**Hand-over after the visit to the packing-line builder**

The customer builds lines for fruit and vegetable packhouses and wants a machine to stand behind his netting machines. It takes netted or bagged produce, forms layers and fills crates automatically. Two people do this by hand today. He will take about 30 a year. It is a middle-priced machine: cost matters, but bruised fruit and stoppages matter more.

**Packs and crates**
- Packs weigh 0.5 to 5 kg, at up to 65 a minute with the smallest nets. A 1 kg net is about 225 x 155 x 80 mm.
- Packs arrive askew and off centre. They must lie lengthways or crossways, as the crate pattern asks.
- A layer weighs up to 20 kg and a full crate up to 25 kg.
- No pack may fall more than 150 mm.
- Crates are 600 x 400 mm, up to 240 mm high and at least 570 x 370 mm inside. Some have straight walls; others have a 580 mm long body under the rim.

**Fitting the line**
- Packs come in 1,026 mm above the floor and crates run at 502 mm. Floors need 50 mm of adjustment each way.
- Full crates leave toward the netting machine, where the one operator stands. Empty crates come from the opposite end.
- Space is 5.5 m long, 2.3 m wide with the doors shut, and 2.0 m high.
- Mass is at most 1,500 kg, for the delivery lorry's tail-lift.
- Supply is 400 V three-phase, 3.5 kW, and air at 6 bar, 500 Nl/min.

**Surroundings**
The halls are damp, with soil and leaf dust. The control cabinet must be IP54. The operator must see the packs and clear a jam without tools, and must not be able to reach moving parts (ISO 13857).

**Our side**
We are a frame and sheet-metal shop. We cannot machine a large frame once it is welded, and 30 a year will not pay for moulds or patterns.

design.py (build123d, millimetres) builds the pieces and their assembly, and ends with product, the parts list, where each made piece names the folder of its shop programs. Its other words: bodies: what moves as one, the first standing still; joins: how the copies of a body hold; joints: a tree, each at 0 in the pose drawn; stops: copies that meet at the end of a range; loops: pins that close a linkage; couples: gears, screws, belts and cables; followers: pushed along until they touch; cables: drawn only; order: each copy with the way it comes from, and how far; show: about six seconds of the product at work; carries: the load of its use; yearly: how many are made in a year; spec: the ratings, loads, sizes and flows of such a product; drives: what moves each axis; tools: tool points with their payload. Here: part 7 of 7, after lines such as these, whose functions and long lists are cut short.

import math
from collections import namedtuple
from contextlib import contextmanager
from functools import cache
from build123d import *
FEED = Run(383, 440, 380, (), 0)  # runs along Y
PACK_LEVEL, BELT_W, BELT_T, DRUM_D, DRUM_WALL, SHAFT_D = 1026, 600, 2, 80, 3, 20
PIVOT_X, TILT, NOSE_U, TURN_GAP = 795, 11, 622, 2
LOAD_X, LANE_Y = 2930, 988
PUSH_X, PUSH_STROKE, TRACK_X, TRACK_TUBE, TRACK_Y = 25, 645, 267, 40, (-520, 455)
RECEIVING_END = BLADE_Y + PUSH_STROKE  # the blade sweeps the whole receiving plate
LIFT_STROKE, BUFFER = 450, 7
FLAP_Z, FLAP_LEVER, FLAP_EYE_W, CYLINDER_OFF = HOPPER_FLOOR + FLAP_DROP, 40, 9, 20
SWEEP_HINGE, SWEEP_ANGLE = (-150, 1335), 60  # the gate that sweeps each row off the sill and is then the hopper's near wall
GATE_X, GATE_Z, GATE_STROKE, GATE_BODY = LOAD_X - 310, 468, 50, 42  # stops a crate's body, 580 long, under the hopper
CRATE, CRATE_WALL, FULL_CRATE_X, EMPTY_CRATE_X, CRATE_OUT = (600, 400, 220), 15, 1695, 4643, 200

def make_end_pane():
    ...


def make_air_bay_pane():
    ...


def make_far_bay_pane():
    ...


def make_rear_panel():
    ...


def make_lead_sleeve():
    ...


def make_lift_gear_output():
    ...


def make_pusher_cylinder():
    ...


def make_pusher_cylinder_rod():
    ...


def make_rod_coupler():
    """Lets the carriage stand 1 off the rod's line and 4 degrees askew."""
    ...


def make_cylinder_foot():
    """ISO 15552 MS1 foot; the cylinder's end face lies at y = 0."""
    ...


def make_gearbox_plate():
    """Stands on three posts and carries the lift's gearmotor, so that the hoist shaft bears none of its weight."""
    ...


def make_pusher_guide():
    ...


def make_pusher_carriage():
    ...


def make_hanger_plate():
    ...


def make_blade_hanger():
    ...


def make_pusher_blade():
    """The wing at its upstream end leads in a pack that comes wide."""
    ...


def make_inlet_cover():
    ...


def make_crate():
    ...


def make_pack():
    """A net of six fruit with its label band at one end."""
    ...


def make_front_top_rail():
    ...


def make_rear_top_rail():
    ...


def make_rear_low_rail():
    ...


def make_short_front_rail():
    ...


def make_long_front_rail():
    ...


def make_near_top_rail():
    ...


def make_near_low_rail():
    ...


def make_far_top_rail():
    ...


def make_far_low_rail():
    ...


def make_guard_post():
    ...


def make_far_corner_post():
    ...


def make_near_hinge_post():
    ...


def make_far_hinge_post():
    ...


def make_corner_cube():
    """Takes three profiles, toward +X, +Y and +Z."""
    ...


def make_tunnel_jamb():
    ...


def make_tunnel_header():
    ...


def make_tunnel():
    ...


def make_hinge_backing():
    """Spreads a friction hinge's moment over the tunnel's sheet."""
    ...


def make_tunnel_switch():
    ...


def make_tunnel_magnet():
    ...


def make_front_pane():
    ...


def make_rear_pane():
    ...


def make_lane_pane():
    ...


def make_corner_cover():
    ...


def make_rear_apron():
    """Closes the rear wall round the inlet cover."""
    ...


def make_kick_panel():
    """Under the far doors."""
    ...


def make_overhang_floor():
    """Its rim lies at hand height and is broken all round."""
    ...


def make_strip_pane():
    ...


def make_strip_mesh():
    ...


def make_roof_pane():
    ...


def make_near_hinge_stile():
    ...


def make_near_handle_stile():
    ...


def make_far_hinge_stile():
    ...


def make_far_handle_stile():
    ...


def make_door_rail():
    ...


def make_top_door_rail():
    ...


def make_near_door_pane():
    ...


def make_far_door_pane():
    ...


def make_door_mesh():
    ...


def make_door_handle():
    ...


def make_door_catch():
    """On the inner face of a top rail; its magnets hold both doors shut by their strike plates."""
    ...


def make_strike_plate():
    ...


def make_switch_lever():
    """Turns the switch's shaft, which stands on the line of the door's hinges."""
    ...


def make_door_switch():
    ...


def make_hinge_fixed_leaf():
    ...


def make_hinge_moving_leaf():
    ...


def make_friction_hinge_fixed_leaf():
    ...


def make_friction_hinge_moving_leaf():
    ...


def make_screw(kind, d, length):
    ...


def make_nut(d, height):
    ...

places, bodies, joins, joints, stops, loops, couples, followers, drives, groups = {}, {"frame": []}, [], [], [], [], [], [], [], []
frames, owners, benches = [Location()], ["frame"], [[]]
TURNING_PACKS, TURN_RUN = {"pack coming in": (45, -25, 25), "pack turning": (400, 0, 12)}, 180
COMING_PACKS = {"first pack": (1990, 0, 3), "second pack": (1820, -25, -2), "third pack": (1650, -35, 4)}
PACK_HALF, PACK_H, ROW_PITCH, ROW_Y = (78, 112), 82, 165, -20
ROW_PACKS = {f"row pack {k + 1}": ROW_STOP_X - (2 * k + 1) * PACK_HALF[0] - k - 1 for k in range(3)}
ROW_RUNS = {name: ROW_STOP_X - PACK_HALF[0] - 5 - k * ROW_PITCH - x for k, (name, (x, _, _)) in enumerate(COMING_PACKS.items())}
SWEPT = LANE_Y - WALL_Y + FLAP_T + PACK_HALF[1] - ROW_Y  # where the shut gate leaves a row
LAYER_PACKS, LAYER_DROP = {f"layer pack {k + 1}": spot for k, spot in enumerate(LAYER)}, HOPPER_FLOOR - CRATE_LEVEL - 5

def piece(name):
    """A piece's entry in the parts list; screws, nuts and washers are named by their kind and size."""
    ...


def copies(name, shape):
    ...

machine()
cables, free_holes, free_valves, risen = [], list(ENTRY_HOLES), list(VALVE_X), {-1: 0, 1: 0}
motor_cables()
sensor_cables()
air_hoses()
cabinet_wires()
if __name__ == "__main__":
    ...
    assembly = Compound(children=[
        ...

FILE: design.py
        *copies("Lift gear output", make_lift_gear_output()),  # Lift gear output
        *copies("Gearbox plate", make_gearbox_plate()),  # Gearbox plate
        *copies("Pusher cylinder", make_pusher_cylinder()),  # Pusher cylinder
        *copies("Pusher cylinder rod", make_pusher_cylinder_rod()),  # Pusher cylinder rod
        *copies("Cylinder foot", make_cylinder_foot()),  # Cylinder foot
        *copies("Thin nut M12x1.25", make_nut(12, 6)),  # Thin nut M12x1.25
        *copies("Rod coupler", make_rod_coupler()),  # Rod coupler
        *copies("Pusher carriage", make_pusher_carriage()),  # Pusher carriage
        *copies("Pusher guide", make_pusher_guide()),  # Pusher guide
        *copies("Blade hanger", make_blade_hanger()),  # Blade hanger
        *copies("Hanger plate", make_hanger_plate()),  # Hanger plate
        *copies("Pusher blade", make_pusher_blade()),  # Pusher blade
        *copies("Pack", make_pack()),  # Pack
        *copies("Crate", make_crate()),  # Crate
        *copies("Front top rail", make_front_top_rail()),  # Front top rail
        *copies("Corner cube", make_corner_cube()),  # Corner cube
        *copies("Guard post", make_guard_post()),  # Guard post
        *copies("Far corner post", make_far_corner_post()),  # Far corner post
        *copies("Short front rail", make_short_front_rail()),  # Short front rail
        *copies("Long front rail", make_long_front_rail()),  # Long front rail
        *copies("Button screw M8x55", make_screw("Button screw", 8, 55)),  # Button screw M8x55
        *copies("Tunnel jamb", make_tunnel_jamb()),  # Tunnel jamb
        *copies("Button screw M6x55", make_screw("Button screw", 6, 55)),  # Button screw M6x55
        *copies("Tunnel header", make_tunnel_header()),  # Tunnel header
        *copies("Front pane", make_front_pane()),  # Front pane
        *copies("Lane pane", make_lane_pane()),  # Lane pane
        *copies("Button screw M8x85", make_screw("Button screw", 8, 85)),  # Button screw M8x85
        *copies("Near top rail", make_near_top_rail()),  # Near top rail
        *copies("Lead sleeve", make_lead_sleeve()),  # Lead sleeve
        *copies("Near low rail", make_near_low_rail()),  # Near low rail
        *copies("Far top rail", make_far_top_rail()),  # Far top rail
        *copies("Far low rail", make_far_low_rail()),  # Far low rail
        *copies("Rear top rail", make_rear_top_rail()),  # Rear top rail
        *copies("Rear low rail", make_rear_low_rail()),  # Rear low rail
        *copies("Rear pane", make_rear_pane()),  # Rear pane
        *copies("Near hinge post", make_near_hinge_post()),  # Near hinge post
        *copies("Strip pane", make_strip_pane()),  # Strip pane
        *copies("Door catch", make_door_catch()),  # Door catch
        *copies("Near hinge stile", make_near_hinge_stile()),  # Near hinge stile
        *copies("Door rail", make_door_rail()),  # Door rail
        *copies("Top door rail", make_top_door_rail()),  # Top door rail
        *copies("Near handle stile", make_near_handle_stile()),  # Near handle stile
        *copies("Strike plate", make_strike_plate()),  # Strike plate
        *copies("Near door pane", make_near_door_pane()),  # Near door pane
        *copies("Door handle", make_door_handle()),  # Door handle
        *copies("Cap screw M5x16", make_screw("Cap screw", 5, 16)),  # Cap screw M5x16
        *copies("Hinge fixed leaf", make_hinge_fixed_leaf()),  # Hinge fixed leaf
        *copies("Hinge moving leaf", make_hinge_moving_leaf()),  # Hinge moving leaf
        *copies("Door switch", make_door_switch()),  # Door switch
        *copies("Switch lever", make_switch_lever()),  # Switch lever
        *copies("Cap screw M4x25", make_screw("Cap screw", 4, 25)),  # Cap screw M4x25
        *copies("Far hinge post", make_far_hinge_post()),  # Far hinge post
        *copies("Strip mesh", make_strip_mesh()),  # Strip mesh
        *copies("Far hinge stile", make_far_hinge_stile()),  # Far hinge stile
        *copies("Far handle stile", make_far_handle_stile()),  # Far handle stile
        *copies("Door mesh", make_door_mesh()),  # Door mesh
        *copies("Far door pane", make_far_door_pane()),  # Far door pane
        *copies("Roof pane", make_roof_pane()),  # Roof pane
        *copies("Corner cover", make_corner_cover()),  # Corner cover
        *copies("Rear apron", make_rear_apron()),  # Rear apron
        *copies("Kick panel", make_kick_panel()),  # Kick panel
        *copies("Overhang floor", make_overhang_floor()),  # Overhang floor
        *copies("Tunnel switch", make_tunnel_switch()),  # Tunnel switch
        *copies("Tunnel", make_tunnel()),  # Tunnel
        *copies("Tunnel magnet", make_tunnel_magnet()),  # Tunnel magnet
        *copies("Nut M4", make_nut(4, 3.2)),  # Nut M4
        *copies("Hinge backing", make_hinge_backing()),  # Hinge backing
        *copies("Friction hinge fixed leaf", make_friction_hinge_fixed_leaf()),  # Friction hinge fixed leaf
        *copies("Friction hinge moving leaf", make_friction_hinge_moving_leaf()),  # Friction hinge moving leaf
        *copies("Countersunk screw M5x16", make_screw("Countersunk screw", 5, 16)),  # Countersunk screw M5x16
        *copies("Inlet cover", make_inlet_cover()),  # Inlet cover
        *copies("End pane", make_end_pane()),  # End pane
        *copies("Air bay pane", make_air_bay_pane()),  # Air bay pane
        *copies("Far bay pane", make_far_bay_pane()),  # Far bay pane
        *copies("Rear panel", make_rear_panel()),  # Rear panel
    ])

FLAPS, LONG_BELTS = ("near flap", "far flap"), ("infeed belt", "row belt", "transfer belt")
DRUM_DEGREES = 360 / (math.pi * (DRUM_D + BELT_T))  # to a millimetre of belt
CRATE_RUN, FIRST_RUN = EMPTY_CRATE_X - LOAD_X, 550
PUSHED, FED = RECEIVING_END + PACK_HALF[1] - ROW_Y, FEED.x + FEED.drive + PACK_HALF[1] - ROW_Y  # where the blade and the feed belt leave a row


def each(joint_names, value):
    return dict.fromkeys(joint_names, round(value))


product = {
    "name": "Automatic crate filler for netted and bagged produce",
    "yearly": 30,
    "pieces": {name: piece(name) for name in places},
    "bodies": bodies,
    "joins": joins,
    "joints": joints,
    "stops": stops,
    "loops": loops,
    "couples": couples,
    "followers": followers,
    "drives": drives,
    "tools": [{"on": "Hopper wall-1", "at": [LOAD_X, LANE_Y, FLAP_Z], "payload_kg": 20}],
    "carries": [{"on": ["Wear strip-1", "Wear strip-2"], "newtons": 750}],  # three full crates
    "cables": cables,
    "order": benches[0],
    "show": [
        {"move": {"tilt": -TILT, "empty crate": CRATE_RUN, "full crate": CRATE_OUT, "loading gate": GATE_STROKE, "vibrator": 3600,
                  "crate belts": -round(CRATE_RUN * DRUM_DEGREES), "near turning belt drive": 400, "far turning belt drive": 160}
         | each(LONG_BELTS, FIRST_RUN * DRUM_DEGREES) | each(COMING_PACKS, FIRST_RUN) | each(TURNING_PACKS, TURN_RUN), "seconds": 1.3},
        {"move": {"pusher": PUSH_STROKE, "lift": -LIFT_STROKE, "crate clamp": GATE_STROKE} | each(ROW_PACKS, PUSHED) | each(LAYER_PACKS, LIFT_STROKE), "seconds": 0.9},
        {"move": {"lift": 75 - LIFT_STROKE, "pusher": 150} | each(FLAPS, 60) | each(LAYER_PACKS, LIFT_STROKE - 45), "seconds": 0.55},
        {"move": {"lift": 100 - LIFT_STROKE, "pusher": 0} | each(FLAPS, 80) | each(LAYER_PACKS, LIFT_STROKE - 30), "seconds": 0.2},
        {"move": {"lift": 110 - LIFT_STROKE} | each(FLAPS, 90) | each(LAYER_PACKS, LAYER_DROP), "seconds": 0.15},
        {"move": {"lift": 0, "tilt": 0} | ROW_RUNS | each(LONG_BELTS, max(ROW_RUNS.values()) * DRUM_DEGREES), "seconds": 0.9},
        {"move": each(FLAPS, 0), "seconds": 0.8},
        {"move": {"sweep gate": SWEEP_ANGLE}, "seconds": 0.3},
        {"move": {"feed belt": round((FED - PUSHED) * DRUM_DEGREES)} | each(ROW_PACKS, FED), "seconds": 0.6},
        {"move": {"sweep gate": 13}, "seconds": 0.3},
        {"move": {"sweep gate": 0} | each(ROW_PACKS, SWEPT), "seconds": 0.15},
    ],
    "spec": {
        "size": [None, None, 1715],
        "grams": 1200000,
        "volts": 400,
        "watts": 3500,
        "ip": 54,  # of the cabinet
    },
}
